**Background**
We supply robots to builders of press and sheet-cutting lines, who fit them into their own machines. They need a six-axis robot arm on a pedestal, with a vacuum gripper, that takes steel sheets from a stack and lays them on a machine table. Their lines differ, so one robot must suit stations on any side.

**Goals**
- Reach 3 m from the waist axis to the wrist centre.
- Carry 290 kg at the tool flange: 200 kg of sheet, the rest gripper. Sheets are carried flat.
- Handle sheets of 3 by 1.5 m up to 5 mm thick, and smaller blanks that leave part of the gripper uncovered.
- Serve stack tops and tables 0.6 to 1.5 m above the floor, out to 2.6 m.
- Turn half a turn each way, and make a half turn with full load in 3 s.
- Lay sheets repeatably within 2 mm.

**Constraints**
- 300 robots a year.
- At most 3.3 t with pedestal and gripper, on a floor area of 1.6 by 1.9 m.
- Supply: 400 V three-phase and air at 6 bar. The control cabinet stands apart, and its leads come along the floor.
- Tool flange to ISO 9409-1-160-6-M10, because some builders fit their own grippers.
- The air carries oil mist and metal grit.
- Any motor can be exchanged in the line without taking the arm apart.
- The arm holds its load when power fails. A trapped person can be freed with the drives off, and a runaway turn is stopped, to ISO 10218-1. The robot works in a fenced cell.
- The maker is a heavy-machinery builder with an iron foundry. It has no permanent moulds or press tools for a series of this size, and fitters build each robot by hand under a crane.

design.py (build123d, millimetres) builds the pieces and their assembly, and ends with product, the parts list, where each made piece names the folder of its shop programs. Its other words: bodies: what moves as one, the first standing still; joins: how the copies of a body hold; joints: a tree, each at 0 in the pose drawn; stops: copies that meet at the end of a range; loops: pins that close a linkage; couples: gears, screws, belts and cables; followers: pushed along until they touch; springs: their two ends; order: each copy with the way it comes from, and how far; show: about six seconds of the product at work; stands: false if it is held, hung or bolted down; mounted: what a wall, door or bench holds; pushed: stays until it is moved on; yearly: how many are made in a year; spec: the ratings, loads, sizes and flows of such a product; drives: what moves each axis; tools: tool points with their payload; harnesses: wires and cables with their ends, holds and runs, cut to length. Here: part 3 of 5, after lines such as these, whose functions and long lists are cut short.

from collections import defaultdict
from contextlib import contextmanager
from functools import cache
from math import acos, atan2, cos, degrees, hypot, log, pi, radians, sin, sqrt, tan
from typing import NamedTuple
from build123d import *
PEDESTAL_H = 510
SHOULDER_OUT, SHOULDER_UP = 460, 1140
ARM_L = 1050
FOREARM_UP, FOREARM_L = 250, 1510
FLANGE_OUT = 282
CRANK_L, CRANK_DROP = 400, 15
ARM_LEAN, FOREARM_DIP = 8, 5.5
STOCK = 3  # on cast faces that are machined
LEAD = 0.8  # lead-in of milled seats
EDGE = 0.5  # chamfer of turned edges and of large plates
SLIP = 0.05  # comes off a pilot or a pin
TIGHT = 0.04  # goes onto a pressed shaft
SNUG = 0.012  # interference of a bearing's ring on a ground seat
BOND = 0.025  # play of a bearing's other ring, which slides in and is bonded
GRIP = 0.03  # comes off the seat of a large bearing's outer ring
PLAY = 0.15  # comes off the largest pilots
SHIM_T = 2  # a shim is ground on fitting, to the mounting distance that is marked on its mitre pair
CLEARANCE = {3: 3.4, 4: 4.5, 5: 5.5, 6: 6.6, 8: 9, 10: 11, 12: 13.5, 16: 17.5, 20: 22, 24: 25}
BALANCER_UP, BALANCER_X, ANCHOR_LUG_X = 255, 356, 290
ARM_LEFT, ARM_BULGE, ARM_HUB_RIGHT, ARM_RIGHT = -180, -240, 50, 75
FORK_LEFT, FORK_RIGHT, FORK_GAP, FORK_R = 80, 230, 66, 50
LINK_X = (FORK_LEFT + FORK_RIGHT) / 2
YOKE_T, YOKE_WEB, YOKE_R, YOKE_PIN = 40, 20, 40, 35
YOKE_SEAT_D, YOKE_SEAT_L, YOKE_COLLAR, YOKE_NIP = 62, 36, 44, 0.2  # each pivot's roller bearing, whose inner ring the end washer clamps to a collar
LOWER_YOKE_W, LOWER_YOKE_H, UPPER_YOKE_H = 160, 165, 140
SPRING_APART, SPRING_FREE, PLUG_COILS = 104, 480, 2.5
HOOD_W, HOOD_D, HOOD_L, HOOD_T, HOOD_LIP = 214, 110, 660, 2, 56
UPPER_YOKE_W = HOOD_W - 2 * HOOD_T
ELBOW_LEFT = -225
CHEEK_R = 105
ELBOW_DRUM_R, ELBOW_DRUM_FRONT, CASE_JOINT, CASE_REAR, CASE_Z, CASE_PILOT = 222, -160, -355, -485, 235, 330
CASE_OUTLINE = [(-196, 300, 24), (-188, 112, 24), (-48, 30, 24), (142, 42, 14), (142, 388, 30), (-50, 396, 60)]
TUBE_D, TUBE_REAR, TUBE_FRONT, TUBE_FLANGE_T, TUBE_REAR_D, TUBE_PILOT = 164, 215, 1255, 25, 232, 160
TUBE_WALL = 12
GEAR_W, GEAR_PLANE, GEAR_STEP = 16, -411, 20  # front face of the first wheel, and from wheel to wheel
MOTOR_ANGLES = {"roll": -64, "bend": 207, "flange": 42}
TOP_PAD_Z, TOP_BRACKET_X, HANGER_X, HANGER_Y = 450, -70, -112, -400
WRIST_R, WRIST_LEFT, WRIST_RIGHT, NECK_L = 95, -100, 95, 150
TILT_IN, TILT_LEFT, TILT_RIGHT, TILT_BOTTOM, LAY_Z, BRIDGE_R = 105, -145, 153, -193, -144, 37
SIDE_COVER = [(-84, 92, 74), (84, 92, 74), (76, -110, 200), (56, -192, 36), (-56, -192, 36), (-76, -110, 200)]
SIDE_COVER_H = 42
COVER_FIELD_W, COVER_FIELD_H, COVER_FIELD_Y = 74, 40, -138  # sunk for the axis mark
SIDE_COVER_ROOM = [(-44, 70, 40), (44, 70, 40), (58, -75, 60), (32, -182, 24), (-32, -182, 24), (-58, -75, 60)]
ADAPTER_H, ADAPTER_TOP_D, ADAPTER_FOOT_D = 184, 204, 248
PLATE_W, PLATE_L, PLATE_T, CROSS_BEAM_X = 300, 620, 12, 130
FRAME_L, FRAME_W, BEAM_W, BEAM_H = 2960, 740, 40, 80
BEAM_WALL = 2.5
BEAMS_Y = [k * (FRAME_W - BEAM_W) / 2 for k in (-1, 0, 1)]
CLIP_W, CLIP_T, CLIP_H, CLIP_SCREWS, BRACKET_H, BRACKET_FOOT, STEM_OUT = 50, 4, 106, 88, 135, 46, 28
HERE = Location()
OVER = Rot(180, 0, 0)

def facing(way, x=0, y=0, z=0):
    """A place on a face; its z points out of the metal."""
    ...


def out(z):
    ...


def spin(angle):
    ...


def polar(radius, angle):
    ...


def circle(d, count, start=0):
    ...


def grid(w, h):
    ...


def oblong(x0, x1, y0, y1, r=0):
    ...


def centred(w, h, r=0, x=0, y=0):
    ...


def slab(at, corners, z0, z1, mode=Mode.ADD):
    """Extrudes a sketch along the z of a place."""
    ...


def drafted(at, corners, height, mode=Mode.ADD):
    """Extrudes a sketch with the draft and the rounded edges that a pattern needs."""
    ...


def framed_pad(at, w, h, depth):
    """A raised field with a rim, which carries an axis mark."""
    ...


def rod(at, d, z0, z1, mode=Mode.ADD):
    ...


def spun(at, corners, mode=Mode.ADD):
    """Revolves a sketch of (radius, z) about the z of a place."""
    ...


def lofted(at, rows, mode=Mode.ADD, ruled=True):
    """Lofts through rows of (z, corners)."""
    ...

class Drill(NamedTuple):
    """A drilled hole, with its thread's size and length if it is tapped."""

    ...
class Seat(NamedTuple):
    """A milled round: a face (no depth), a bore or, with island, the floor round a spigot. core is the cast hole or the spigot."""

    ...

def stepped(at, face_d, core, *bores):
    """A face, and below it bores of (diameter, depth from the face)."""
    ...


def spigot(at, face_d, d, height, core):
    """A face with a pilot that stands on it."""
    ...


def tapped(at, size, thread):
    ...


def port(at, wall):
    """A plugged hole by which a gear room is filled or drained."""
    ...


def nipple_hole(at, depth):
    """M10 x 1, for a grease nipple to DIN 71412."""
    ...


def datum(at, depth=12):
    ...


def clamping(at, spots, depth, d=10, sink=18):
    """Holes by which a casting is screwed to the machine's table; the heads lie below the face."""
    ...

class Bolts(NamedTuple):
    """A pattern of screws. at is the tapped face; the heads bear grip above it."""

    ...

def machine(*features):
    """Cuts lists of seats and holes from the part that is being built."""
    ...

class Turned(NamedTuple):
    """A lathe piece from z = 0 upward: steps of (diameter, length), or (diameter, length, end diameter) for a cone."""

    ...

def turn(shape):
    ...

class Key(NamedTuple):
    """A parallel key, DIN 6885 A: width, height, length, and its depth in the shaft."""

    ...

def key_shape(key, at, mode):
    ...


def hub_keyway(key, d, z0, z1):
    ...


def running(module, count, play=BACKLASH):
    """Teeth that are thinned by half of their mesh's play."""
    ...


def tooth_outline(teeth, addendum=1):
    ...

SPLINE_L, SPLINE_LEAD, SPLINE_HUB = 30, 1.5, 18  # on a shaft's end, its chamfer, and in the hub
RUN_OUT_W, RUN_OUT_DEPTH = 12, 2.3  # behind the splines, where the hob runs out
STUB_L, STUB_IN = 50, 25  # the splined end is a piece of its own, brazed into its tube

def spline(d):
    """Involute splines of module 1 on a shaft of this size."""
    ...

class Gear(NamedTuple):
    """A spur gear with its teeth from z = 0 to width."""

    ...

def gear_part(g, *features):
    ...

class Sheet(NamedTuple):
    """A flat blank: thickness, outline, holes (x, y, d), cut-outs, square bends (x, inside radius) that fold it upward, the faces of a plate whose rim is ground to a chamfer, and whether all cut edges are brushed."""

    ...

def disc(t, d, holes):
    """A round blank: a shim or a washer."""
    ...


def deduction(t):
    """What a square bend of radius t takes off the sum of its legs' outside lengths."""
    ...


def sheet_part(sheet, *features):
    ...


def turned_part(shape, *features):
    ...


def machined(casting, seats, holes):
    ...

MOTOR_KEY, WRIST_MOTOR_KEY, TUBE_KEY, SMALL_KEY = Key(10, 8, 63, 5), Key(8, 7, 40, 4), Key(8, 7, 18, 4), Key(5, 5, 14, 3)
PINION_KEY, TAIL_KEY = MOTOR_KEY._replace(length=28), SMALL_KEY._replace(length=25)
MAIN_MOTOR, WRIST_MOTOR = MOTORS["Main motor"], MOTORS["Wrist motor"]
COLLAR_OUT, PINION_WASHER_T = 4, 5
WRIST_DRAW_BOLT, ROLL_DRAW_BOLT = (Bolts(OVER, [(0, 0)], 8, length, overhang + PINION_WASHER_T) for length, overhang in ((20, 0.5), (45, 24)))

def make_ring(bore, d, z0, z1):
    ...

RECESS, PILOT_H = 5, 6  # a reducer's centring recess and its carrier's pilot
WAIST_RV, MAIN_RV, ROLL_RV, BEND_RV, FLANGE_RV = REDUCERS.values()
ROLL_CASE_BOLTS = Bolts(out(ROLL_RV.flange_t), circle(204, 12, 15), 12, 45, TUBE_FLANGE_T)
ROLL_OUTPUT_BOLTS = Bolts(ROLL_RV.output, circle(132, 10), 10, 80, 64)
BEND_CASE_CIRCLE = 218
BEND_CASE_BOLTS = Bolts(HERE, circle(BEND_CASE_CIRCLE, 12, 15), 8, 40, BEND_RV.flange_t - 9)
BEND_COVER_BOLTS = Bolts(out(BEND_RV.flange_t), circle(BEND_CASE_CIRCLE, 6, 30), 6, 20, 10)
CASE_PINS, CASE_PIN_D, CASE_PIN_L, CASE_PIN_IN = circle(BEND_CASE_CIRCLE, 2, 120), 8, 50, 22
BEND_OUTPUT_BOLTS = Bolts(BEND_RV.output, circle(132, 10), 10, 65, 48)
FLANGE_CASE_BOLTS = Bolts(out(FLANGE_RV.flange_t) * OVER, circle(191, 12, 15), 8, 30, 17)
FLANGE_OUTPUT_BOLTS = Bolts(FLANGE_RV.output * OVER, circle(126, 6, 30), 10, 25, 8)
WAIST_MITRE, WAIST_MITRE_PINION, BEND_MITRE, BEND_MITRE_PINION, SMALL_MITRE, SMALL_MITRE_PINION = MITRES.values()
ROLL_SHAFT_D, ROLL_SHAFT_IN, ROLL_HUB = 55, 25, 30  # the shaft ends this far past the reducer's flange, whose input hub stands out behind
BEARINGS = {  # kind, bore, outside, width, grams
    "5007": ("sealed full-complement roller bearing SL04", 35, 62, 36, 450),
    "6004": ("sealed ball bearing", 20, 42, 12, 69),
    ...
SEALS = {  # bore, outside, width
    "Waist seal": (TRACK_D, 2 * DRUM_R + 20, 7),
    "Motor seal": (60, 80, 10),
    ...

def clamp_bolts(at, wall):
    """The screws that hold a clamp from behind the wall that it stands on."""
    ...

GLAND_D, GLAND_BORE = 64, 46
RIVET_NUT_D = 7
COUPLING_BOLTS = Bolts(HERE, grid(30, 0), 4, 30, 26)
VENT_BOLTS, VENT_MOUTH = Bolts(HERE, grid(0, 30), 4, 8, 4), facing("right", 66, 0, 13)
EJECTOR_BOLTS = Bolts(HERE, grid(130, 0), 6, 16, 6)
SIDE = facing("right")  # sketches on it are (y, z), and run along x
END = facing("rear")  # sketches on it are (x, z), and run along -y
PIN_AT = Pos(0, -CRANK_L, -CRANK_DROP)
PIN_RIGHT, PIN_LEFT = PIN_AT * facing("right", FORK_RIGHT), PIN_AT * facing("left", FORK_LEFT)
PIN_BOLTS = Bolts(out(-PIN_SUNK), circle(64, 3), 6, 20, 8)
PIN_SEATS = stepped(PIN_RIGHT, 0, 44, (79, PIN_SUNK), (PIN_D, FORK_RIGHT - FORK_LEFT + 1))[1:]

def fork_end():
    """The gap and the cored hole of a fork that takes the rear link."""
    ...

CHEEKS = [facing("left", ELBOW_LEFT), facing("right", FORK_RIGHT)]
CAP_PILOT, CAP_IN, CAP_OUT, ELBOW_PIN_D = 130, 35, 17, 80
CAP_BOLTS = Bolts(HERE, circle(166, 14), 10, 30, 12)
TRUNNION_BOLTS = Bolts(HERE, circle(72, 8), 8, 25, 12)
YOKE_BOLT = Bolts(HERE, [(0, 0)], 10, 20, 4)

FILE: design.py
ELBOW_CAP = Turned([(CAP_PILOT - SLIP, CAP_IN), (190, CAP_BOLTS.grip), (136, 10)], [(ELBOW_PIN_D, 26), (40, 26), (100, 5)])
ELBOW_CAP_HOLES = CAP_BOLTS.seen(out(CAP_IN)).holes() + TRUNNION_BOLTS.seen(out(CAP_IN + CAP_OUT)).threads()
TRUNNION_L = BALANCER_X - YOKE_T / 2 - FORK_RIGHT - CAP_OUT
YOKE_JOURNAL = (YOKE_PIN - BOND, YOKE_SEAT_L - YOKE_NIP)
TRUNNION = Turned([(100 - SLIP, 14), (100 - SLIP, 26, 56), (56, TRUNNION_L - 40, YOKE_COLLAR), (YOKE_COLLAR, YOKE_T - YOKE_SEAT_L), YOKE_JOURNAL])
TRUNNION_SINKS = TRUNNION_BOLTS.sinks(28)
TRUNNION_HOLES = [Drill(p * OVER, CLEARANCE[8], TRUNNION_BOLTS.grip + 1) for p in TRUNNION_BOLTS.places()] + YOKE_BOLT.seen(out(TRUNNION.length)).threads()
ELBOW_PIN = Turned([(ELBOW_PIN_D - 3, 4), (ELBOW_PIN_D - BOND, FORK_RIGHT - ELBOW_LEFT - 24)])  # slides through seals and cones, nose first
ELBOW_PIN_HOLES = [tapped(out(ELBOW_PIN.length), 16, 30)]  # for a puller
# The spacers are faced on fitting to set the preload of the elbow's taper rollers.
# The long one is ground inside and out and bonded into a boss of the housing, so that link and balancer load the pin right beside its bearing.
SPACER_D, PIN_BOSS_D, PIN_BOSS_L = SEALS["Elbow seal"][0], 136, 44
SHORT_SPACER, LONG_SPACER = (Turned([(SPACER_D, n)], [(ELBOW_PIN_D + play, n)]) for n, play in ((ARM_LEFT - ELBOW_LEFT - CAP_IN + 12, 0.2), (FORK_RIGHT - ARM_RIGHT - CAP_IN + 12, 0)))
PIN_BOSS_SEAT = Seat(facing("right", FORK_LEFT + PIN_BOSS_L), SPACER_D + BOND, PIN_BOSS_L + 1, SPACER_D - 2 * STOCK, LEAD, above=0)


def make_elbow_cap():
    return turned_part(ELBOW_CAP, ELBOW_CAP_HOLES)


def make_trunnion():
    return turned_part(TRUNNION, TRUNNION_SINKS, TRUNNION_HOLES)


def make_elbow_pin():
    return turned_part(ELBOW_PIN, ELBOW_PIN_HOLES)


def make_short_spacer():
    return turned_part(SHORT_SPACER)


def make_long_spacer():
    return turned_part(LONG_SPACER)


NOSE = facing("front", 0, TUBE_REAR, FOREARM_UP)
TUBE_BOLTS = Bolts(NOSE, ROLL_CASE_BOLTS.spots, 12, 45, TUBE_FLANGE_T)
TUBE_PILOT_H = 8
STEADY_RING = Turned([(TUBE_PILOT - PLAY, 22)], [(80, 4), (90 - SNUG, 18)])  # holds the roll shaft's middle bearing
STEADY_AT = NOSE * out(-TUBE_PILOT_H) * OVER
CASE_FACE = facing("rear", 0, CASE_JOINT, CASE_Z)
CASE_BOLTS = Bolts(CASE_FACE, [polar(184, a) for a in (-28, 0, 28, 90, 125)], 10, 45, 28)
CASE_LONG_BOLTS = Bolts(CASE_FACE, [polar(184, a) for a in (165, 216, 255)], 10, 140, 122)
BULKHEAD = facing("rear", 0, GEAR_PLANE + 16, FOREARM_UP)
TOP_BRACKET_AT = Pos(TOP_BRACKET_X + 70, 0, TOP_PAD_Z) * spin(180)
TOP_BRACKET_BOLTS = Bolts(HERE, [(20, 270), (20, 320)], 8, 16, 4)
ELBOW_SEATS = {
    "left": stepped(CHEEKS[0], 198, 124, (CAP_PILOT, 41)),
    "right": stepped(CHEEKS[1], 198, 124, (CAP_PILOT, CAP_IN + 2)) + [PIN_BOSS_SEAT] + PIN_SEATS,
    "front": stepped(NOSE, 240, TUBE_PILOT - 2 * STOCK, (TUBE_PILOT, TUBE_PILOT_H + STEADY_RING.length + PLAY)),
    "rear": spigot(CASE_FACE, 404, CASE_PILOT - SLIP, RECESS, 300) + stepped(BULKHEAD, 0, 104, (115 + BOND, 20))[1:],
}
CHEEK_JIG = [hole for at, depth in zip(CHEEKS, (42, FORK_RIGHT - FORK_LEFT)) for hole in clamping(at, [polar(83, 90 + 360 * k / 14) for k in (-5, -2, 2, 5)], depth, 12)]
BULKHEAD_JIG = [port(BULKHEAD * Pos(*spot), 58) for spot in circle(140, 8, 22.5)]  # plugged once the casting is machined
MARK_PAD = Plane((-158, 92, 234), x_dir=(0, -1, 0), z_dir=(-9, 0, 5)).location
CHEEK_PAD = Plane((-216, -34, 128), x_dir=(0, -1, 0), z_dir=(-9, 0, 4.4)).location
ELBOW_DATUMS = [datum(facing("left", ELBOW_LEFT + 1, -115, 60))]

ELBOW_HOLES = (
    [hole for at in CHEEKS for hole in CAP_BOLTS.seen(at).threads()]
    + PIN_BOLTS.seen(PIN_RIGHT).threads()
    + TUBE_BOLTS.threads()
    + CASE_BOLTS.threads()
    + CASE_LONG_BOLTS.threads()
    + TOP_BRACKET_BOLTS.seen(TOP_BRACKET_AT).threads()
    + [tapped(facing("left", -146, 140, FOREARM_UP), 16, 20)]  # for a lifting eye
    + CHEEK_JIG
    + BULKHEAD_JIG
)


@cache
def elbow_housing_casting():
    r, tip, wall = ELBOW_DRUM_R, -CRANK_L - FORK_R, 14
    drum, cone = facing("front", z=r), facing("front", z=FOREARM_UP)
    with BuildPart(mode=Mode.PRIVATE) as saddle:
        slab(SIDE, [(CHEEK_R - 6, -CHEEK_R, CHEEK_R - 3), (112, 140, 200), (165, 310), (-205, 310), (-175, 150, 100), (-130, 50, 200), (-78, -CHEEK_R, CHEEK_R - 3)], ELBOW_LEFT + 1, FORK_RIGHT - 1)
        fillet(saddle.faces().filter_by(Axis.X).edges(), 6)
        flanks = [(-y, [(ELBOW_LEFT, -120), (FORK_RIGHT, -120), (FORK_RIGHT, 100, 30), (x, 302), (-x, 302), (ELBOW_LEFT, 100, 30)]) for y, x in ((170, 101), (-210, 155))]
        lofted(END, flanks, Mode.INTERSECT)
    with BuildPart(mode=Mode.PRIVATE) as tail:
        slab(SIDE, [(-40, 80), (-290, 34, 100), (tip, FORK_R - CRANK_DROP - 1, FORK_R - 2), (tip, -FORK_R - CRANK_DROP, FORK_R - 2), (-250, -66, 200), (-40, -98)], FORK_LEFT, FORK_RIGHT)
        fillet(tail.faces().filter_by(Axis.X).edges(), 4)
    with BuildPart() as part:
        spun(cone, [(0, TUBE_REAR + STOCK), (TUBE_REAR_D / 2, TUBE_REAR + STOCK), (TUBE_REAR_D / 2 + 2, 150, 200), (162, -175), (0, -175)])
        spun(drum, [(0, ELBOW_DRUM_FRONT), (r, ELBOW_DRUM_FRONT, 42), (r, CASE_JOINT + 2, 2), (0, CASE_JOINT + 2)])
        add(saddle.part)
        slab(SIDE, [(200, -130), (200, 99), (-150, 99, 30), (-159, 20), (-300, -130)], ARM_LEFT - 5, FORK_LEFT, Mode.SUBTRACT)
        add(tail.part)
        for at in CHEEKS:
            rod(at, 194, -14, STOCK)
        spun(CASE_FACE, [(152, -5), (200, -5), (200, STOCK), (CASE_PILOT / 2 + STOCK, STOCK), (CASE_PILOT / 2 + STOCK, RECESS + STOCK), (152, RECESS + STOCK)])
        spun(BULKHEAD, [(0, -45), (88, -45), (82, 0), (0, 0)])
        slab(HERE, oblong(TOP_BRACKET_X, 5, -340, -205, 10), 420, TOP_PAD_Z)
        framed_pad(MARK_PAD, 44, 124, 50)
        framed_pad(CHEEK_PAD, 104, 34, 12)
        slab(SIDE, centred(50, 70, 8, 140, FOREARM_UP), -146, -90)
        spun(cone, [(0, TUBE_REAR + 5), (TUBE_PILOT / 2 - STOCK, TUBE_REAR + 5), (TUBE_PILOT / 2 - STOCK, 180), (102, 172, 8), (162 - wall, -178), (52, -178), (52, CASE_REAR), (0, CASE_REAR)], Mode.SUBTRACT)
        spun(drum, [(0, ELBOW_DRUM_FRONT - wall), (r - wall, ELBOW_DRUM_FRONT - wall, 30), (r - wall, CASE_JOINT + 32, 10), (160, CASE_JOINT + 32), (140, CASE_JOINT + 18), (0, CASE_JOINT + 18)], Mode.SUBTRACT)
        lofted(END, [(-y, [(ELBOW_LEFT + 24, 116, 8), (FORK_RIGHT - 24, 116, 8), (x, 275), (-x, 275)]) for y, x in ((92, 106), (-140, 136))], Mode.SUBTRACT)
        slab(SIDE, [(80, -82, 75), (90, 130), (-135, 130), (-112, 50, 20), (-245, 8, 10), (-245, -50, 10)], FORK_LEFT + 22, FORK_RIGHT - 36, Mode.SUBTRACT)
        slab(SIDE, [(-125, 5, 14), (-225, -8, 12), (-225, -42, 12), (-110, -55, 14)], FORK_LEFT - 1, FORK_LEFT + 30, Mode.SUBTRACT)
        rod(SIDE, 124, ELBOW_LEFT - 5, FORK_RIGHT + 5, Mode.SUBTRACT)
        core, boss = PIN_BOSS_SEAT.core / 2, PIN_BOSS_D / 2
        spun(SIDE * out(FORK_LEFT), [(core, 0), (boss + 2, 0), (boss, PIN_BOSS_L, 4), (core, PIN_BOSS_L)])
        fork_end()
    return part.part


def make_steady_ring():
    return turned_part(STEADY_RING)


def make_elbow_housing():
    return machined(elbow_housing_casting(), ELBOW_SEATS, ELBOW_HOLES + ELBOW_DATUMS)


# ================================================================ balancer
BALANCER_PIN = Turned([(40 + TIGHT, 54), (50, BALANCER_X - YOKE_T / 2 - ANCHOR_LUG_X - 2), (YOKE_COLLAR, YOKE_T - YOKE_SEAT_L + 2), YOKE_JOURNAL])
BALANCER_PIN_HOLES = YOKE_BOLT.seen(out(BALANCER_PIN.length)).threads()
END_WASHER = disc(YOKE_BOLT.grip, YOKE_COLLAR, YOKE_BOLT.cuts())
STUD_D, STUD_L = 28, 46
SPRINGS_X = (-SPRING_APART / 2, SPRING_APART / 2)
STUD_PIN_D, STUD_PIN_IN = 8, 26
HOOD_SPOTS = [(0, UPPER_YOKE_H - 12), (0, UPPER_YOKE_H - 40)]
YOKE_HEAD, YOKE_HUB = 55, 72
YOKE_NIPPLES = [nipple_hole(facing("rear", 0, -YOKE_R, YOKE_T / 2), 13)]  # feeds the groove round the bearing's outer ring


@cache
def yoke_casting(w, h):
    """A yoke round its pin, widening toward +y to the head that carries the springs, with a sunk panel on each side."""
    half, neck, middle = w / 2, h - YOKE_HEAD, out(YOKE_T / 2)
    outline = [(-YOKE_R, -YOKE_R, YOKE_R - 1), (YOKE_R, -YOKE_R, YOKE_R - 1), (YOKE_R, 16, 30), (half, neck, 10), (half, h + STOCK, 4), (-half, h + STOCK, 4), (-half, neck, 10), (-YOKE_R, 16, 30)]
    panel = [(-34, 38, 5), (34, 38, 5), (half - 20, neck - 2, 5), (20 - half, neck - 2, 5)]
    with BuildPart() as part:
        for side in (middle, middle * Rot(0, 180, 0)):
            drafted(side, outline, YOKE_T / 2)
            drafted(side * out(YOKE_T / 2) * Rot(0, 180, 0), panel, (YOKE_T - YOKE_WEB) / 2, Mode.SUBTRACT)
            spun(side * out(YOKE_T / 2), [(0, 0), (YOKE_HUB / 2, 0), (YOKE_HUB / 2 - 1, STOCK), (0, STOCK)])
    return part.part


def yoke_end(h, x=0):
    return facing("front", x, h, YOKE_T / 2)


def yoke_features(h):
    """The hub's faces and bore, the spring face with a socket for each stud, a hole for the stretching tool, and those for the studs' cross pins."""
    sockets = [Seat(yoke_end(h, x), STUD_D, STUD_L + 1, 0, LEAD, above=0) for x in SPRINGS_X]
    bore = stepped(out(YOKE_T), YOKE_HUB + 4, 0, (YOKE_SEAT_D - GRIP, YOKE_SEAT_L)) + [Seat(out(YOKE_T - YOKE_SEAT_L), YOKE_SEAT_D - 8, YOKE_T - YOKE_SEAT_L + 0.5, above=0)]
    seats = {"back": [Seat(OVER, YOKE_HUB + 4)], "pin": bore, "springs": [Seat(yoke_end(h), HOOD_W + 10), *sockets]}
    return seats, [Drill(Pos(0, 60, (YOKE_T + YOKE_WEB) / 2), 9, YOKE_WEB)] + [Drill(Pos(x, h - STUD_PIN_IN, YOKE_T), STUD_PIN_D, YOKE_T) for x in SPRINGS_X] + YOKE_NIPPLES


LOWER_YOKE, UPPER_YOKE = (LOWER_YOKE_W, LOWER_YOKE_H), (UPPER_YOKE_W + 2 * STOCK, UPPER_YOKE_H)
LOWER_YOKE_SEATS, LOWER_YOKE_HOLES = yoke_features(LOWER_YOKE_H)
UPPER_YOKE_SEATS, UPPER_YOKE_HOLES = yoke_features(UPPER_YOKE_H)
UPPER_YOKE_SEATS |= {way: [Seat(facing(way, s * UPPER_YOKE_W / 2, UPPER_YOKE_H - YOKE_HEAD / 2, YOKE_T / 2), 90)] for way, s in (("left", -1), ("right", 1))}
HOOD_BOLTS = [Bolts(facing(way, s * UPPER_YOKE_W / 2, 0, YOKE_T / 2), [(s * y, 0) for _, y in HOOD_SPOTS], 6, 12, HOOD_T) for way, s in (("left", -1), ("right", 1))]
UPPER_YOKE_HOLES += [hole for bolts in HOOD_BOLTS for hole in bolts.threads()]
HOOD_LEGS = [HOOD_LIP, HOOD_D, HOOD_W, HOOD_D]
HOOD_BENDS = [sum(HOOD_LEGS[: k + 1]) - (k + 0.5) * deduction(HOOD_T) for k in range(3)]
SPRING_COVER = Sheet(
    HOOD_T,
    oblong(0, sum(HOOD_LEGS) - 3 * deduction(HOOD_T), -15, HOOD_L - 15, 2),
    [(x + (HOOD_D - deduction(HOOD_T)) / 2, y, CLEARANCE[6]) for x in HOOD_BENDS[::2] for _, y in HOOD_SPOTS],
    bends=[(x, HOOD_T) for x in HOOD_BENDS],
    brushed=True,
)


def make_balancer_pin():
    return turned_part(BALANCER_PIN, BALANCER_PIN_HOLES)


def make_end_washer():
    return sheet_part(END_WASHER)


def make_lower_yoke():
    return machined(yoke_casting(*LOWER_YOKE), LOWER_YOKE_SEATS, LOWER_YOKE_HOLES)


def make_upper_yoke():
    return machined(yoke_casting(*UPPER_YOKE), UPPER_YOKE_SEATS, UPPER_YOKE_HOLES)


def make_spring_cover():
    return sheet_part(SPRING_COVER)


BALANCER_RISE, BALANCER_BACK = ARM_L * cos(radians(ARM_LEAN)) - BALANCER_UP, ARM_L * sin(radians(ARM_LEAN))
BALANCER_L = hypot(BALANCER_RISE, BALANCER_BACK)
SPRING_L = BALANCER_L - LOWER_YOKE_H - UPPER_YOKE_H


class Coil(NamedTuple):
    """A close-wound tension spring: wire, outside, initial tension, and how far from each yoke it starts."""

    wire: float
    d: float
    initial: float
    inset: float = 0

    @property
    def bore(self):
        return self.d - 2 * self.wire

    @property
    def free(self):
        return SPRING_FREE - 2 * self.inset

    @property
    def rate(self):
        return 81500 * self.wire**4 / (8 * (self.d - self.wire) ** 3 * (self.free / self.wire - 2 * PLUG_COILS))


# Two nests of two springs, wound against each other, pull 3.5 kN with the arm upright and 11.8 kN at the range's end,
# where the wire bears 640 MPa with the curvature factor. They take 2.8 kN m off the shoulder when the arm lies level.
COILS = {"Balancer spring": Coil(12, 100, 1080), "Inner spring": Coil(8.5, 72, 530, 30)}


def make_coil(c):
    turns, r, length = round(c.free / c.wire), c.wire / 2, SPRING_L - 2 * c.inset
    coils = [(c.d / 2 - r + x, (k + 0.5) * length / turns + z) for k in range(turns) for x, z in (polar(r, a) for a in (-75, -37, 0, 37, 75))]  # as rings
    with BuildPart() as part:
        spun(HERE, [(c.bore / 2, 0), *coils, (c.bore / 2, length)])
    return part.part


def make_spring_plug():
    """Screwed into the end coils of both springs, with a stud for the yoke."""
    with BuildPart() as part:
        for c in COILS.values():
            rod(HERE, c.bore, 0, c.inset + PLUG_COILS * c.wire)
        rod(HERE, STUD_D - SLIP, -STUD_L, 0)
        rod(END * Pos(0, -STUD_PIN_IN), STUD_PIN_D + 0.1, -STUD_D, STUD_D, Mode.SUBTRACT)
    return part.part


# ================================================================ wrist drives in the forearm
PINION_TEETH, ROLL_TEETH, WHEEL_TEETH = running(2.5, 32), running(2.5, 96), running(2.5, 44)
WHEELS = {"roll": ROLL_TEETH, "bend": WHEEL_TEETH, "flange": WHEEL_TEETH}
MOTOR_PADS = {axis: facing("rear", 0, CASE_REAR, FOREARM_UP) * Pos(*polar(PINION_TEETH.r + WHEELS[axis].r, a)) for axis, a in MOTOR_ANGLES.items()}
CASE_WALL = 14
CASE_PANEL = [(facing("left", x, -446, z) * Rot(lean, 0, 0), length) for x, z, lean, length in ((-191, 186, 2.4, 190), (-137, 82, 59.6, 150))]  # sunk, round the corner
CASE_RIM_THREADS = [tapped(facing("rear", 0, CASE_JOINT, ELBOW_DRUM_R) * spin(a) * Pos(ELBOW_DRUM_R - 8, 0, 35) * Rot(0, 60, 0), 6, 10) for a in (156, 174, 181, 206, 231)]  # spare, for hose brackets
HANGER_AT = facing("left", HANGER_X, HANGER_Y, 0)
HANGER_BOLTS = Bolts(HERE, [(-25, 18), (0, 18)], 6, 16, 4)
HANGER_CLAMP = Pos(0, -42) * OVER
GEAR_CASE_SEATS = {
    "joint": stepped(CASE_FACE * OVER, 480, CASE_PILOT - 2 * STOCK, (CASE_PILOT, RECESS + 1)),
    "motors": [Seat(at, 184, 0, 104) for at in MOTOR_PADS.values()] + [Seat(at, WRIST_MOTOR.pilot, 5, 104, LEAD, above=0) for at in MOTOR_PADS.values()],
    "screws": CASE_BOLTS.sinks(22) + CASE_LONG_BOLTS.sinks(11),
}
GEAR_CASE_PORTS = [port(facing("right", 142, -440, FOREARM_UP), 14), port(facing("rear", -25, CASE_REAR + 2, 100), 20)]
# The stop screw is locked just behind the innermost shaft's solid tail; each wheel backs the next through its bearing, so none can leave its splines.
STOP_SCREW_L, STOP_GAP = 25, 0.3
SHAFT_STOP = tapped(facing("rear", 0, CASE_REAR + 2, FOREARM_UP), 10, CASE_WALL - 2)
GEAR_CASE_HOLES = (
    [Drill(p * OVER, CLEARANCE[10], bolts.grip + 1) for bolts in (CASE_BOLTS, CASE_LONG_BOLTS) for p in bolts.places()]
    + [hole for at in MOTOR_PADS.values() for hole in WRIST_MOTOR.bolts.seen(at).threads(26)]
    + HANGER_BOLTS.seen(HANGER_AT).threads()
    + CASE_RIM_THREADS
    + GEAR_CASE_PORTS
    + [SHAFT_STOP]
)


@cache
def gear_case_casting():
    r, depth = ELBOW_DRUM_R, CASE_JOINT - CASE_REAR
    with BuildPart() as part:
        spun(facing("rear", 0, CASE_JOINT, r), [(0, -STOCK), (r - STOCK - 1, -STOCK), (r, 1), (r - 1, 22, 5), (r - 16, 48, 8), (0, 48)])
        with BuildPart(mode=Mode.PRIVATE) as box:
            slab(END, CASE_OUTLINE, 40 - CASE_JOINT, -CASE_REAR - 2)
            fillet(box.faces().sort_by(Axis.Y)[0].edges(), 5)
            for at, length in CASE_PANEL:
                slab(at, centred(48, length, 10), -5, 5, Mode.SUBTRACT)
        add(box.part)
        for at in MOTOR_PADS.values():
            lofted(at, [(z, centred(WRIST_MOTOR.side + 2 * rim, WRIST_MOTOR.side + 2 * rim, 11 + rim)) for z, rim in ((-10, 1), (-EDGE, 1), (STOCK, 1 - EDGE - STOCK))])
        slab(HANGER_AT, oblong(-38, 12, 7, 70, 5), -40, 0)
        slab(END, [(FORK_LEFT - 6, -20), (FORK_LEFT - 6, 40, 6), (250, 40), (250, -20)], -CASE_JOINT - 5, -CASE_REAR - 15, Mode.SUBTRACT)  # room for the tail
        spun(CASE_FACE, [(0, -5), (CASE_PILOT / 2 - STOCK, -5), (CASE_PILOT / 2 - STOCK, 32, 10), (0, 32)], Mode.SUBTRACT)
        spun(CASE_FACE * Pos(0, FOREARM_UP - CASE_Z), [(0, 0), (130, 0), (128, depth - CASE_WALL, 8), (0, depth - CASE_WALL)], Mode.SUBTRACT)
        for at in MOTOR_PADS.values():
            rod(at, 104, 28 - depth, 5, Mode.SUBTRACT)
        slab(END, [(-165, 255, 15), (-165, 160, 15), (-120, 135, 15), (-40, 80, 15), (40, 80, 15), (40, 255, 15)], 25 - CASE_JOINT, -CASE_REAR - 22, Mode.SUBTRACT)
    return part.part


def make_gear_case():
    return machined(gear_case_casting(), GEAR_CASE_SEATS, GEAR_CASE_HOLES)


def gear(teeth, hub, inside, bore=0, key=None):
    return Gear(teeth, Turned([(teeth.tip_d, GEAR_W), *hub], inside), bore, key)


SIDE_TEETH, IDLER_TEETH = running(2, 28), running(2, 44)
WHEEL_DISH = 8  # the roll wheel clears the screw heads of the other two pinions
MOTOR_PINION = gear(PINION_TEETH, [(42, 14)], [(40, 3.5), (24 + BOND, 26.5)], 24, WRIST_MOTOR_KEY)
ROLL_PINION = gear(PINION_TEETH, [(42, 54)], [(24 + BOND, 70)], 24, WRIST_MOTOR_KEY)
PINION_SPACER = Turned([(38, GEAR_STEP)], [(24 + 2 * SLIP, GEAR_STEP)])  # behind the bend motor's pinion, and in front of the flange motor's
PINION_WASHER = disc(PINION_WASHER_T, 36, WRIST_DRAW_BOLT.cuts())
ROLL_WHEEL = gear(ROLL_TEETH, [(86, 16), (75 + SNUG, 20)], [(212, WHEEL_DISH), (72 + BOND, 12), (66, 2), (ROLL_SHAFT_D - SLIP - TIGHT, 38 - WHEEL_DISH)], ROLL_SHAFT_D, TUBE_KEY)
BEND_WHEEL = gear(WHEEL_TEETH, [(56, 4 + WHEEL_DISH), (50 + SNUG, 12)], [(47 + BOND, 9), (43, 2), (BEND_MITRE.bore - SLIP - TIGHT, 21 + WHEEL_DISH)], BEND_MITRE.bore, TUBE_KEY)
FLANGE_WHEEL = gear(WHEEL_TEETH, [(35, 4), (30 + SNUG, 9)], [(SMALL_MITRE_PINION.bore - SLIP - TIGHT, 29)], SMALL_MITRE_PINION.bore, TAIL_KEY)
SIDE_GEAR = gear(SIDE_TEETH, [(27, 4)], [(SMALL_MITRE.bore - TIGHT, 20)], SMALL_MITRE.bore, SMALL_KEY)
IDLER_GEAR = gear(IDLER_TEETH, [], [(42 - SNUG, 13), (37, 3)])


def make_motor_pinion():
    return gear_part(MOTOR_PINION)


def make_roll_pinion():
    return gear_part(ROLL_PINION)


def make_pinion_spacer():
    with BuildPart() as part:
        turn(PINION_SPACER)
        hub_keyway(WRIST_MOTOR_KEY, WRIST_MOTOR.shaft_d, 0, PINION_SPACER.length)
    return part.part


def make_pinion_washer():
    return sheet_part(PINION_WASHER)


def make_roll_wheel():
    return gear_part(ROLL_WHEEL)


def make_bend_wheel():
    return gear_part(BEND_WHEEL)


def make_flange_wheel():
    return gear_part(FLANGE_WHEEL)


def make_side_gear():
    return gear_part(SIDE_GEAR)


def make_idler_gear():
    return gear_part(IDLER_GEAR)


class Shaft(NamedTuple):
    """A centreless-ground tube along the forearm, from the splined stub at z = 0 to its keyed rear end, or to the solid tail that takes the key."""

    d: float
    bore: float
    front: float
    rear: float
    key: Key
    passage: float = 0
    tail: float = 0

    @property
    def length(self):
        return self.front - STUB_L - self.tail - self.rear

    @property
    def stub(self):
        outside = [(self.d - 2 * SPLINE_LEAD, SPLINE_LEAD, self.d), (self.d, STUB_L - SPLINE_LEAD), (self.bore - 2 * SLIP, STUB_IN)]
        return Turned(outside, [(self.passage, STUB_L + STUB_IN)] * bool(self.passage))

    @property
    def key_at(self):
        return self.key.seat(self.d, self.length - self.key.length / 2 - 2)


# Held at their ends alone, the inner shafts would whirl at 1,400 and 650 rpm. Two greased and sealed ball bearings on each, whose outer rings slide
# into the honed tube round it, and a third bearing on the outer shaft put the first whirl above 4,500 rpm; the fastest shaft turns at 3,300.
STEADIES = {"bend": "6707", "flange": "6703"}
SHAFTS = {
    "roll": Shaft(ROLL_SHAFT_D - SLIP, BEARINGS[STEADIES["bend"]][2] + SLIP, TUBE_FRONT + ROLL_RV.flange_t + ROLL_SHAFT_IN, GEAR_PLANE - 2 + WHEEL_DISH, TUBE_KEY, 37),
    "bend": Shaft(BEND_MITRE_PINION.bore - SLIP, BEARINGS[STEADIES["flange"]][2] + SLIP, FOREARM_L - BEND_MITRE_PINION.shaft_end, GEAR_PLANE - GEAR_STEP - 5, TUBE_KEY, 18.5),
    "flange": Shaft(SMALL_MITRE_PINION.bore - SLIP, 11 + SLIP, FOREARM_L - SMALL_MITRE_PINION.shaft_end, GEAR_PLANE - 2 * GEAR_STEP - GEAR_W, TAIL_KEY, tail=45),
}
# The innermost tube's wall is too thin for a keyway. The key of its brazed-in tail bears 112 MPa at the drive's peak, without the wheel's press fit.
FLANGE_TAIL = Turned([(SHAFTS["flange"].bore - 2 * SLIP, STUB_IN), (SHAFTS["flange"].d, SHAFTS["flange"].tail)])
TAIL_KEY_AT = TAIL_KEY.seat(SHAFTS["flange"].d, FLANGE_TAIL.length - TAIL_KEY.length / 2 - 2)


def shaft_part(s):
    with BuildPart() as part:
        spun(HERE, oblong(s.bore / 2, s.d / 2, 0, s.length))
        if not s.tail:
            key_shape(s.key, s.key_at, Mode.SUBTRACT)
    return part.part


def make_flange_tail():
    with BuildPart() as part:
        turn(FLANGE_TAIL)
        key_shape(TAIL_KEY, TAIL_KEY_AT, Mode.SUBTRACT)
    return part.part


def stub_part(s):
    with BuildPart() as part:
        turn(s.stub)
        spun(out(SPLINE_L), oblong(s.d / 2 - RUN_OUT_DEPTH, s.d, 0, RUN_OUT_W), Mode.SUBTRACT)
        extrude(Face(Wire.make_circle(s.d), [tooth_outline(spline(s.d), 1.1)]), SPLINE_L, dir=(0, 0, 1), mode=Mode.SUBTRACT, clean=False)
    return part.part


def make_roll_spline():
    return stub_part(SHAFTS["roll"])


def make_bend_spline():
    return stub_part(SHAFTS["bend"])


def make_flange_spline():
    return stub_part(SHAFTS["flange"])


def make_roll_shaft():
    return shaft_part(SHAFTS["roll"])


def make_bend_shaft():
    return shaft_part(SHAFTS["bend"])


def make_flange_shaft():
    return shaft_part(SHAFTS["flange"])


TUBE_END = facing("front", 0, TUBE_FRONT, FOREARM_UP)
ROLL_AT = facing("rear", 0, TUBE_FRONT + ROLL_RV.flange_t, FOREARM_UP)
TUBE_BORE = TUBE_D - 2 * TUBE_WALL
TUBE_COLLAR, COLLAR_BORE, COLLAR_T = TUBE_END * out(-16), 92, 14  # its seal shuts the roll reducer's grease in
TUBE_PORTS = [port(TUBE_END * spin(a) * facing("right", ROLL_RV.flange_d / 2, 0, -10), (ROLL_RV.flange_d - TUBE_BORE) / 2) for a in (90, 270)]
TUBE_DATUMS = [datum(facing("right", ROLL_RV.flange_d / 2, TUBE_FRONT - 10, FOREARM_UP))]
TUBE_SEATS = {
    "rear": spigot(NOSE * OVER, TUBE_REAR_D + 4, TUBE_PILOT - PLAY, TUBE_PILOT_H, TUBE_BORE),
    "front": spigot(TUBE_END, ROLL_RV.flange_d + 4, ROLL_RV.body_d - SLIP, RECESS, TUBE_BORE) + stepped(TUBE_COLLAR, 0, COLLAR_BORE, SEALS["Pin seal"][1:])[1:],
}
TUBE_JIG = [hole for at in (NOSE * OVER, TUBE_END) for hole in clamping(at, TUBE_BOLTS.spots[1::3], TUBE_FLANGE_T, CLEARANCE[12])]
TUBE_HOLES = TUBE_JIG + [Drill(at * Pos(*spot), CLEARANCE[12], TUBE_FLANGE_T) for at in (NOSE * OVER, TUBE_END) for k, spot in enumerate(TUBE_BOLTS.spots) if k % 3 != 1]


@cache
def forearm_tube_casting():
    r, rear, front = TUBE_D / 2, TUBE_REAR - STOCK, TUBE_FRONT + STOCK
    rear_pilot, front_pilot = TUBE_PILOT / 2 + STOCK, ROLL_RV.body_d / 2 + STOCK
    rear_flange = [(TUBE_BORE / 2, rear - TUBE_PILOT_H), (rear_pilot, rear - TUBE_PILOT_H), (rear_pilot, rear), (TUBE_REAR_D / 2, rear), (TUBE_REAR_D / 2, TUBE_REAR + TUBE_FLANGE_T, 4), (r, TUBE_REAR + TUBE_FLANGE_T, 9)]
    front_flange = [(r, TUBE_FRONT - TUBE_FLANGE_T, 9), (ROLL_RV.flange_d / 2, TUBE_FRONT - TUBE_FLANGE_T, 6), (ROLL_RV.flange_d / 2, front), (front_pilot, front), (front_pilot, front + RECESS), (TUBE_BORE / 2, front + RECESS)]
    with BuildPart() as part:
        spun(facing("front", z=FOREARM_UP), rear_flange + front_flange)
        spun(TUBE_COLLAR, [(COLLAR_BORE / 2, 0), (r - 2, 0), (r - 2, -COLLAR_T - 6), (COLLAR_BORE / 2, -COLLAR_T)])
    return part.part


def make_forearm_tube():
    return machined(forearm_tube_casting(), TUBE_SEATS, TUBE_HOLES + TUBE_PORTS + TUBE_DATUMS)


TOP_CLAMP = facing("right", TOP_BRACKET_X + 4, -190, TOP_PAD_Z + 52)
TOP_GUARD = facing("right", TOP_BRACKET_X, -160, TOP_PAD_Z + 52)
COUPLING_AT = facing("right", TOP_BRACKET_X + 4, -410, TOP_PAD_Z + 33)
VENT_AT = facing("left", TOP_BRACKET_X, -305, TOP_PAD_Z + 42) * spin(33)
TOP_LEG = 70 - deduction(4)
TOP_BRACKET = Sheet(
    4,
    [(0, 160, 4), (TOP_LEG + 95, 160, 6), (TOP_LEG + 95, 300, 6), (TOP_LEG + 72, 330, 6), (TOP_LEG + 72, 445, 6), (TOP_LEG + 20, 445, 6), (TOP_LEG + 20, 340, 4), (0, 340, 4)],
    TOP_BRACKET_BOLTS.cuts() + [(TOP_LEG + p.position.Z - TOP_PAD_Z, -p.position.Y, CLEARANCE[6]) for p in clamp_bolts(TOP_CLAMP, 4).places()],
    bends=[(70 - deduction(4) / 2, 4)],
)
TOP_BRACKET_HOLES = [hole for bolts in (COUPLING_BOLTS.seen(COUPLING_AT), VENT_BOLTS.seen(VENT_AT)) for hole in bolts.within(TOP_BRACKET_AT).threads(4)]
GUARDS_AT = [Pos(50, -30), Pos(-45, -30) * spin(180)]
HANGER = Sheet(4, [(-45, 29, 4), (-45, -92, 30), (50, -92, 30), (50, 29, 4)], HANGER_BOLTS.cuts() + [(p.position.X, p.position.Y, CLEARANCE[6]) for p in clamp_bolts(HANGER_CLAMP, 4).places()])


def make_hose_bracket():
    return sheet_part(TOP_BRACKET, TOP_BRACKET_HOLES)


def make_cable_hanger():
    return sheet_part(HANGER)


# ================================================================ wrist
NECK = facing("rear", 0, -NECK_L)
BEND_AT = facing("right", TILT_RIGHT)
FLANGE_RV_AT = out(TILT_BOTTOM - FLANGE_RV.flange_t)
SLEEVE_D, SLEEVE_TIGHT, SLEEVE_FRONT, SLEEVE_COLLAR = 98, 0.06, 56, 10
SLEEVE_RECESS = PILOT_H + 1 + SLEEVE_COLLAR + SHIM_T  # the roll carrier's pilot stands clear of the collar
WRIST_SEATS = {
    "rear": stepped(NECK, 180, SLEEVE_D - 2 * STOCK, (ROLL_RV.pilot, SLEEVE_RECESS), (SLEEVE_D, 56)),
    "right": stepped(facing("right", WRIST_RIGHT), 176, 100, (BEND_RV.pilot, PILOT_H + 1)),
    "left": stepped(facing("left", WRIST_LEFT), 176, 100, (110 + BOND, 20)),
}
WRIST_JIG_AT = [facing(way, x, *polar(69, a)) for way, x in (("left", WRIST_LEFT), ("right", WRIST_RIGHT)) for a in (18, 126, 234)]
WRIST_JIG_PORTS = [tapped(at, 10, 23)._replace(depth=34) for at in WRIST_JIG_AT]  # plugged once the casting is machined
WRIST_JIG = WRIST_JIG_PORTS + [Drill(at, 14, 6) for at in WRIST_JIG_AT]
WRIST_PORTS = [port(facing("front", y=WRIST_R), 13)]
WRIST_DATUMS = [datum(Rot(0, -18, 0) * facing("right", 88, 10 - NECK_L), 10), datum(facing("front", 76, WRIST_R), 10)]  # for roll and bend
WRIST_HOLES = WRIST_JIG + WRIST_PORTS + ROLL_OUTPUT_BOLTS.seen(NECK * out(ROLL_RV.carrier_l)).threads() + BEND_OUTPUT_BOLTS.seen(BEND_AT).threads()


@cache
def wrist_body_casting():
    left, right = WRIST_LEFT - STOCK, WRIST_RIGHT + STOCK
    with BuildPart() as part:
        spun(SIDE, [(0, left), (84, left), (84, left + 5), (WRIST_R, left + 5, 8), (WRIST_R, right - 5, 8), (84, right - 5), (84, right), (0, right)])
        spun(END, [(0, 0), (76, 0), (77, 80, 100), (88, NECK_L - 15, 20), (86, NECK_L + STOCK), (0, NECK_L + STOCK)])
        spun(SIDE, [(0, left), (50, left), (50, -72), (82, -72, 10), (82, 64, 10), (50, 64), (50, right), (0, right)], Mode.SUBTRACT)
        spun(END, [(0, 0), (59, 0), (59, 90, 6), (SLEEVE_D / 2 - STOCK, 98), (SLEEVE_D / 2 - STOCK, NECK_L + 5), (0, NECK_L + 5)], Mode.SUBTRACT)
    return part.part


def make_wrist_body():
    return machined(wrist_body_casting(), WRIST_SEATS, WRIST_HOLES + WRIST_DATUMS)


GEAR_SIDE = facing("left", TILT_LEFT)
LAY_AT, IDLER_AT = GEAR_SIDE * Pos(0, LAY_Z), GEAR_SIDE * Pos(0, LAY_Z / 2)
QUILL_L, QUILL_FLANGE = -TILT_LEFT - SMALL_MITRE.back, 12
QUILL_RECESS = QUILL_FLANGE + SHIM_T
JOURNAL_BOLTS = Bolts(out(-QUILL_RECESS), circle(90, 6), 6, 20, 5 + SHIM_T)
CARTRIDGE_BOLTS = Bolts(out(-QUILL_RECESS), circle(66, 4, 45), 5, 16, 6 + SHIM_T)
SIDE_COVER_BOLTS = Bolts(HERE, [(s * x, y) for s in (-1, 1) for x, y in ((48, 56), (66, -30), (50, -150))], 6, 35, 24)
TILT_SEATS = {
    "left": [Seat(GEAR_SIDE * Pos(0, -50), 316)] + stepped(GEAR_SIDE, 0, 64, (105, QUILL_RECESS), (78, 41))[1:] + stepped(LAY_AT, 0, 48, (81, QUILL_RECESS), (54, 58))[1:] + [Seat(IDLER_AT, 16, 24, 0, EDGE, above=0)],
    "right": stepped(BEND_AT, BEND_RV.flange_d + 8, BEND_RV.body_d - 2 * STOCK, (BEND_RV.body_d, TILT_RIGHT - TILT_IN + 1)),
    "bottom": spigot(facing("down", z=TILT_BOTTOM), 216, FLANGE_RV.body_d - SLIP, RECESS, 140),
}
FORK_BOSS = facing("up", (TILT_LEFT - TILT_IN) / 2, 0, 102)
FORK_NIPPLES = [nipple_hole(FORK_BOSS, 42)]  # fills the gear cover through a cross hole
LAY_PORTS = [port(facing("right", TILT_RIGHT - 8, 0, LAY_Z), 36), port(facing("front", 60, BRIDGE_R + 8, LAY_Z), 17)]
LUG_BOLT = Bolts(GEAR_SIDE * Pos(0, -245, -2), [(0, 0)], 10, 16, 0)  # keeps the gauge's thread clean
TILT_DATUMS = [datum(Rot(30, 0, 0) * facing("front", TILT_IN + 12, BEND_RV.flange_d / 2 + 1)), datum(facing("right", TILT_RIGHT - 8, 0, LAY_Z - 30))]  # for bend and flange
TILT_JIG = clamping(BEND_AT, [polar(BEND_CASE_CIRCLE / 2, a) for a in (0, 90, 180, 210, 330)], TILT_RIGHT - TILT_IN, 8)
TILT_HOLES = (
    BEND_CASE_BOLTS.seen(BEND_AT).threads()
    + [Drill(BEND_AT * Pos(*spot), CASE_PIN_D, CASE_PIN_IN + 2) for spot in CASE_PINS]
    + FLANGE_CASE_BOLTS.seen(FLANGE_RV_AT).threads()
    + JOURNAL_BOLTS.seen(GEAR_SIDE).threads()
    + CARTRIDGE_BOLTS.seen(LAY_AT).threads()
    + SIDE_COVER_BOLTS.seen(GEAR_SIDE).threads()
    + LUG_BOLT.threads(20)
    + FORK_NIPPLES
    + [Drill(GEAR_SIDE * Pos(0, 62), 8, 22)]
    + LAY_PORTS
    + TILT_JIG
)

@cache
def wrist_fork_casting():
    foot, pilot, cheek_r = TILT_BOTTOM - STOCK, FLANGE_RV.body_d / 2 + STOCK, BEND_RV.flange_d / 2 + 1
    with BuildPart() as part:
        slab(GEAR_SIDE, SIDE_COVER, TILT_LEFT + TILT_IN, STOCK)
        slab(GEAR_SIDE, [(-48, -180), (48, -180), (26, -272, 24), (-26, -272, 24)], -22, -2)  # calibration lug
        spun(SIDE, [(0, TILT_IN), (cheek_r, TILT_IN, 4), (cheek_r, TILT_RIGHT + STOCK), (0, TILT_RIGHT + STOCK)])
        slab(SIDE, [(-106, -46), (106, -46), (54, -190, 30), (-54, -190, 30)], TILT_IN + 1, TILT_RIGHT - 8)
        slab(SIDE, [(-BRIDGE_R, -188), (BRIDGE_R, -188), (BRIDGE_R, LAY_Z + BRIDGE_R, BRIDGE_R - 1), (-BRIDGE_R, LAY_Z + BRIDGE_R, BRIDGE_R - 1)], -TILT_IN - 5, TILT_IN + 5)
        spun(HERE, [(0, foot + 4), (70, foot + 4), (72, foot - RECESS), (pilot, foot - RECESS), (pilot, foot), (104, foot), (104, -182, 3), (40, -160), (0, -160)])
        for boss in (FORK_BOSS, LAY_PORTS[1].at):
            spun(boss, [(0, 0), (12, 0), (18, -14), (0, -14)])
        rod(SIDE, BEND_RV.body_d - 2 * STOCK, 0, TILT_RIGHT + 5, Mode.SUBTRACT)
        rod(GEAR_SIDE, 64, -45, 5, Mode.SUBTRACT)
        spun(LAY_AT, [(0, 5), (24, 5), (24, -54), (28.5, -57), (28.5, -255, 12), (0, -255)], Mode.SUBTRACT)
        rod(HERE, 54, foot - 10, LAY_Z, Mode.SUBTRACT)
    return part.part


def make_wrist_fork():
    return machined(wrist_fork_casting(), TILT_SEATS, TILT_HOLES + TILT_DATUMS)


SIDE_COVER_SEATS = {"joint": [Seat(Pos(0, -50) * OVER, 316)], "screws": SIDE_COVER_BOLTS.sinks(SIDE_COVER_H - SIDE_COVER_BOLTS.grip)}
SIDE_COVER_PORTS = [port(facing("rear", 0, -192, 12), 11)]
SIDE_COVER_HOLES = [Drill(p * OVER, CLEARANCE[6], SIDE_COVER_BOLTS.grip + 1) for p in SIDE_COVER_BOLTS.places()] + SIDE_COVER_PORTS


def drawn_in(corners, by):
    """The side cover's outline, smaller all round."""
    return [(x - by * (1 if x > 0 else -1), y - by * (1 if y > 0 else -1), r - by) for x, y, r in corners]


@cache
def gear_cover_casting():
    with BuildPart() as part:
        lofted(HERE, [(z, drawn_in(SIDE_COVER, by)) for z, by in ((-STOCK, 0), (22, 1), (SIDE_COVER_H - 5, 11), (SIDE_COVER_H, 20))])
        lofted(HERE, [(z, drawn_in(SIDE_COVER_ROOM, by)) for z, by in ((-STOCK, 0), (27, 1.5), (31, 5))], Mode.SUBTRACT)
        lofted(out(SIDE_COVER_H), [(z, centred(COVER_FIELD_W + 2 * z, COVER_FIELD_H + 2 * z, 6 + z, y=COVER_FIELD_Y)) for z in (-1.5, 1)], Mode.SUBTRACT)
    return part.part


def make_gear_cover():
    return machined(gear_cover_casting(), SIDE_COVER_SEATS, SIDE_COVER_HOLES)


QUILL_BORE = [(42 + BOND, 12), (36, QUILL_L - 24), (42 + BOND, 12)]
JOURNAL = Turned([(54, -WRIST_LEFT - 20 - SMALL_MITRE.back), (70 + SNUG, 20), (78 - SLIP, WRIST_LEFT - TILT_LEFT - QUILL_FLANGE), (104, QUILL_FLANGE)], QUILL_BORE)
CARTRIDGE = Turned([(54 - SLIP, QUILL_L - QUILL_FLANGE), (80, QUILL_FLANGE)], QUILL_BORE)
JOURNAL_SCREWS, CARTRIDGE_SCREWS = JOURNAL_BOLTS.seen(out(QUILL_L)), CARTRIDGE_BOLTS.seen(out(QUILL_L))
JOURNAL_SINKS, CARTRIDGE_SINKS = (bolts.sinks(QUILL_RECESS - bolts.grip) for bolts in (JOURNAL_SCREWS, CARTRIDGE_SCREWS))
CROSS_SHAFT = Turned([(SMALL_MITRE.bore + TIGHT, 24), (20 + SNUG, QUILL_L), (SMALL_MITRE.bore, 20)])
CROSS_KEYS = [SMALL_KEY.seat(SMALL_MITRE.bore, z) for z in (11, CROSS_SHAFT.length - 9.5)]
IDLER_PIN = Turned([(16 + TIGHT, 23), (26, 7), (20 - BOND, 11.8)])
IDLER_BOLT = Bolts(out(IDLER_PIN.length), [(0, 0)], 8, 16, 2.2)
# The sleeve is pressed home on its shim. The fit holds 8 kN or more, against 1.2 kN of thrust from both mitre pinions.
SLEEVE_STOP = NECK_L - SLEEVE_RECESS + SHIM_T - SLEEVE_FRONT
BEVEL_SLEEVE = Turned([(SLEEVE_D - 3, 38), (SLEEVE_D + SLEEVE_TIGHT, SLEEVE_STOP - 38), (ROLL_RV.pilot - 0.5, SLEEVE_COLLAR)], [(80 + BOND, 32), (72, SLEEVE_STOP + SLEEVE_COLLAR - 32)])
SLEEVE_SHIM = disc(SHIM_T, ROLL_RV.pilot - 0.6, [(0, 0, SLEEVE_D + 0.8)])
JOURNAL_SHIM = disc(SHIM_T, 104, [*JOURNAL_BOLTS.cuts(), (0, 0, 78.5)])
CARTRIDGE_SHIM = disc(SHIM_T, 80, [*CARTRIDGE_BOLTS.cuts(), (0, 0, 54.5)])
BEND_COVER = Turned([(BEND_RV.body_d - SLIP, RECESS), (BEND_RV.flange_d, 10), (196, 5, 186)])
BEND_COVER_AT = out(BEND_RV.flange_t - RECESS)
BEND_COVER_HOLES = BEND_COVER_BOLTS.within(BEND_COVER_AT).holes()
FLANGE_T = FLANGE_OUT + TILT_BOTTOM - FLANGE_RV.flange_t - FLANGE_RV.carrier_l
TOOL_FLANGE = Turned([(200, FLANGE_T)], [(100, 8), (FLANGE_RV.pilot, FLANGE_T - 8)])  # ISO 9409-1-160-6-M10
TOOL_BOLTS = Bolts(OVER, circle(160, 6), 10, 35, 20)
TOOL_DOWEL = Pos(*polar(80, 30))
FLANGE_SCREWS = FLANGE_OUTPUT_BOLTS.seen(out(FLANGE_T + FLANGE_RV.carrier_l))
TOOL_FLANGE_HOLES = FLANGE_SCREWS.holes(11) + TOOL_BOLTS.threads(FLANGE_T)
TOOL_FLANGE_SEATS = FLANGE_SCREWS.sinks(11) + [Seat(TOOL_DOWEL * OVER, 10 - SNUG, 12, lead=EDGE, above=0)]
TOOL_FLANGE_DATUMS = [datum(spin(-30) * facing("right", 100, 0, FLANGE_T / 2))]


def make_wrist_journal():
    return turned_part(JOURNAL, JOURNAL_SCREWS.holes(), JOURNAL_SINKS)


def make_lay_cartridge():
    return turned_part(CARTRIDGE, CARTRIDGE_SCREWS.holes(), CARTRIDGE_SINKS)


def make_cross_shaft():
    with BuildPart() as part:
        turn(CROSS_SHAFT)
        for at in CROSS_KEYS:
            key_shape(SMALL_KEY, at, Mode.SUBTRACT)
    return part.part


def make_idler_pin():
    return turned_part(IDLER_PIN, IDLER_BOLT.threads())


def make_bevel_sleeve():
    return turned_part(BEVEL_SLEEVE)


def make_sleeve_shim():
    return sheet_part(SLEEVE_SHIM)


def make_journal_shim():
    return sheet_part(JOURNAL_SHIM)


def make_cartridge_shim():
    return sheet_part(CARTRIDGE_SHIM)


def make_bend_cover():
    return turned_part(BEND_COVER, BEND_COVER_HOLES)


def make_tool_flange():
    return turned_part(TOOL_FLANGE, TOOL_FLANGE_HOLES, TOOL_FLANGE_SEATS, TOOL_FLANGE_DATUMS)


# ================================================================ gripper
ADAPTER_FOOT = facing("down", z=-ADAPTER_H)
PLATE_BOLTS = Bolts(ADAPTER_FOOT, circle(218, 8, 22.5), 10, 35, PLATE_T)
ADAPTER_SEATS = {"top": spigot(HERE, ADAPTER_TOP_D + 6, 100 - SLIP, PILOT_H, 60) + [Seat(TOOL_DOWEL, 10 + SLIP, 12, lead=EDGE, above=0)], "foot": [Seat(ADAPTER_FOOT, ADAPTER_FOOT_D + 6, 0, 188)]}
ADAPTER_SEATS["washers"] = [Seat(p, 22, 2, CLEARANCE[10]) for p in TOOL_BOLTS.places(TOOL_BOLTS.grip)]  # at 45 N m each screw pulls 27 kN, 110 MPa under its washer
ADAPTER_HOLES = [Drill(p * OVER, CLEARANCE[10], TOOL_BOLTS.grip) for p in TOOL_BOLTS.places()] + PLATE_BOLTS.threads()
HOSE_HOLE = (-70, -200)
EJECTOR_AT = facing("down", 25, 190)
FRAME_BOLTS = Bolts(out(-BEAM_H - 2), [(x, y + s * 60) for x, y in grid(2 * CROSS_BEAM_X, BEAMS_Y[2]) for s in (-1, 1)], 10, 110, BEAM_H + PLATE_T + 2)
BEAM_SLEEVE_D, BEAM_SLEEVE_BORE = 17, 11  # takes the screw's pull across the tube; its welds are dressed flush
CROSS_BEAM_L = BEAMS_Y[2] - BEAM_W
BEAM_TIE = facing("down", 105, 10, -BEAM_H / 2) * spin(90)
CROSS_BEAM_HOLES = [Drill(Pos(x, y, BEAM_H / 2), BEAM_SLEEVE_D, BEAM_H) for x, y in grid(120, 0)] + [Drill(BEAM_TIE, RIVET_NUT_D, BEAM_WALL + 1)]
GRIPPER_PLATE = Sheet(PLATE_T, centred(PLATE_W, PLATE_L, 10), [(0, 0, 170), (*HOSE_HOLE, GLAND_D)], brushed=True)
GRIPPER_PLATE_HOLES = EJECTOR_BOLTS.seen(EJECTOR_AT).threads(PLATE_T) + [Drill(Pos(x, y, PLATE_T), d, PLATE_T) for x, y, d in PLATE_BOLTS.cuts() + FRAME_BOLTS.cuts()]
CLIP_BOLTS = Bolts(HERE, [((CLIP_H + s * CLIP_SCREWS) / 2, 0) for s in (-1, 1)], 6, 55, BEAM_W + 2 * CLIP_T)
CUP_BRACKET = Sheet(CLIP_T, oblong(0, BRACKET_H + BRACKET_FOOT - deduction(CLIP_T), -CLIP_W / 2, CLIP_W / 2, 3), CLIP_BOLTS.cuts(), bends=[(BRACKET_H - deduction(CLIP_T) / 2, CLIP_T)])
STEM_AT = Plane((BRACKET_H, 0, STEM_OUT), x_dir=(0, -1, 0), z_dir=(-1, 0, 0)).location
CUP_BRACKET_HOLES = [Drill(STEM_AT * OVER, 16.5, CLIP_T + 3)]
CLAMP_PLATE = Sheet(CLIP_T, oblong(0, CLIP_H, -CLIP_W / 2, CLIP_W / 2, 3), CLIP_BOLTS.cuts())
BEAM_R = 5


@cache
def gripper_adapter_casting():
    foot, top = -ADAPTER_H - STOCK, PILOT_H + STOCK
    with BuildPart() as part:
        spun(HERE, [(32, top), (52.5, top), (53, STOCK), (ADAPTER_TOP_D / 2, STOCK), (106, -90, 200), (ADAPTER_FOOT_D / 2 - 1, -150, 30), (ADAPTER_FOOT_D / 2, -ADAPTER_H), (ADAPTER_FOOT_D / 2 - 0.5, foot), (96, foot), (92, -TOOL_BOLTS.grip, 3), (33, -TOOL_BOLTS.grip)])
    return part.part


def make_gripper_adapter():
    return machined(gripper_adapter_casting(), ADAPTER_SEATS, ADAPTER_HOLES)


def make_gripper_plate():
    return sheet_part(GRIPPER_PLATE, GRIPPER_PLATE_HOLES)


def beam(length, mitred, *features):
    """A rectangular tube along x; length is measured on its axis, and mitres leave the +y side longer."""
    lean = BEAM_W if mitred else 0
    with BuildPart() as part:
        slab(SIDE, centred(BEAM_W, BEAM_H, BEAM_R), -length, length)
        slab(SIDE, centred(BEAM_W - 2 * BEAM_WALL, BEAM_H - 2 * BEAM_WALL, BEAM_R - BEAM_WALL), -length, length, Mode.SUBTRACT)
        slab(HERE, [(lean - length / 2, -BEAM_W), (length / 2 - lean, -BEAM_W), (length / 2 + lean, BEAM_W), (-length / 2 - lean, BEAM_W)], -BEAM_H, BEAM_H, Mode.INTERSECT)
        machine(*features)
    return part.part


def make_side_beam():
    return beam(FRAME_L - BEAM_W, True)


def make_end_beam():
    return beam(FRAME_W - BEAM_W, True)


def make_middle_beam():
    return beam(FRAME_L - 2 * BEAM_W, False)


def make_cross_beam():
    return beam(CROSS_BEAM_L, False, CROSS_BEAM_HOLES)


def make_beam_sleeve():
    return make_ring(BEAM_SLEEVE_BORE, BEAM_SLEEVE_D, 0, BEAM_H)


def make_cup_bracket():
    return sheet_part(CUP_BRACKET, CUP_BRACKET_HOLES)


def make_clamp_plate():
    return sheet_part(CLAMP_PLATE)


# ================================================================ frames of the links, in the drawn pose
BASE = out(PEDESTAL_H)
SHOULDER = BASE * Pos(0, SHOULDER_OUT, SHOULDER_UP)
ARM = SHOULDER * Rot(ARM_LEAN, 0, 0)
CRANK = SHOULDER * Rot(-FOREARM_DIP, 0, 0)
FOREARM = Pos((ARM * out(ARM_L)).position) * Rot(-FOREARM_DIP, 0, 0)
LINK = Pos((CRANK * PIN_AT * Pos(LINK_X, 0)).position) * Rot(ARM_LEAN, 0, 0)
WRIST = FOREARM * Pos(0, FOREARM_L, FOREARM_UP)
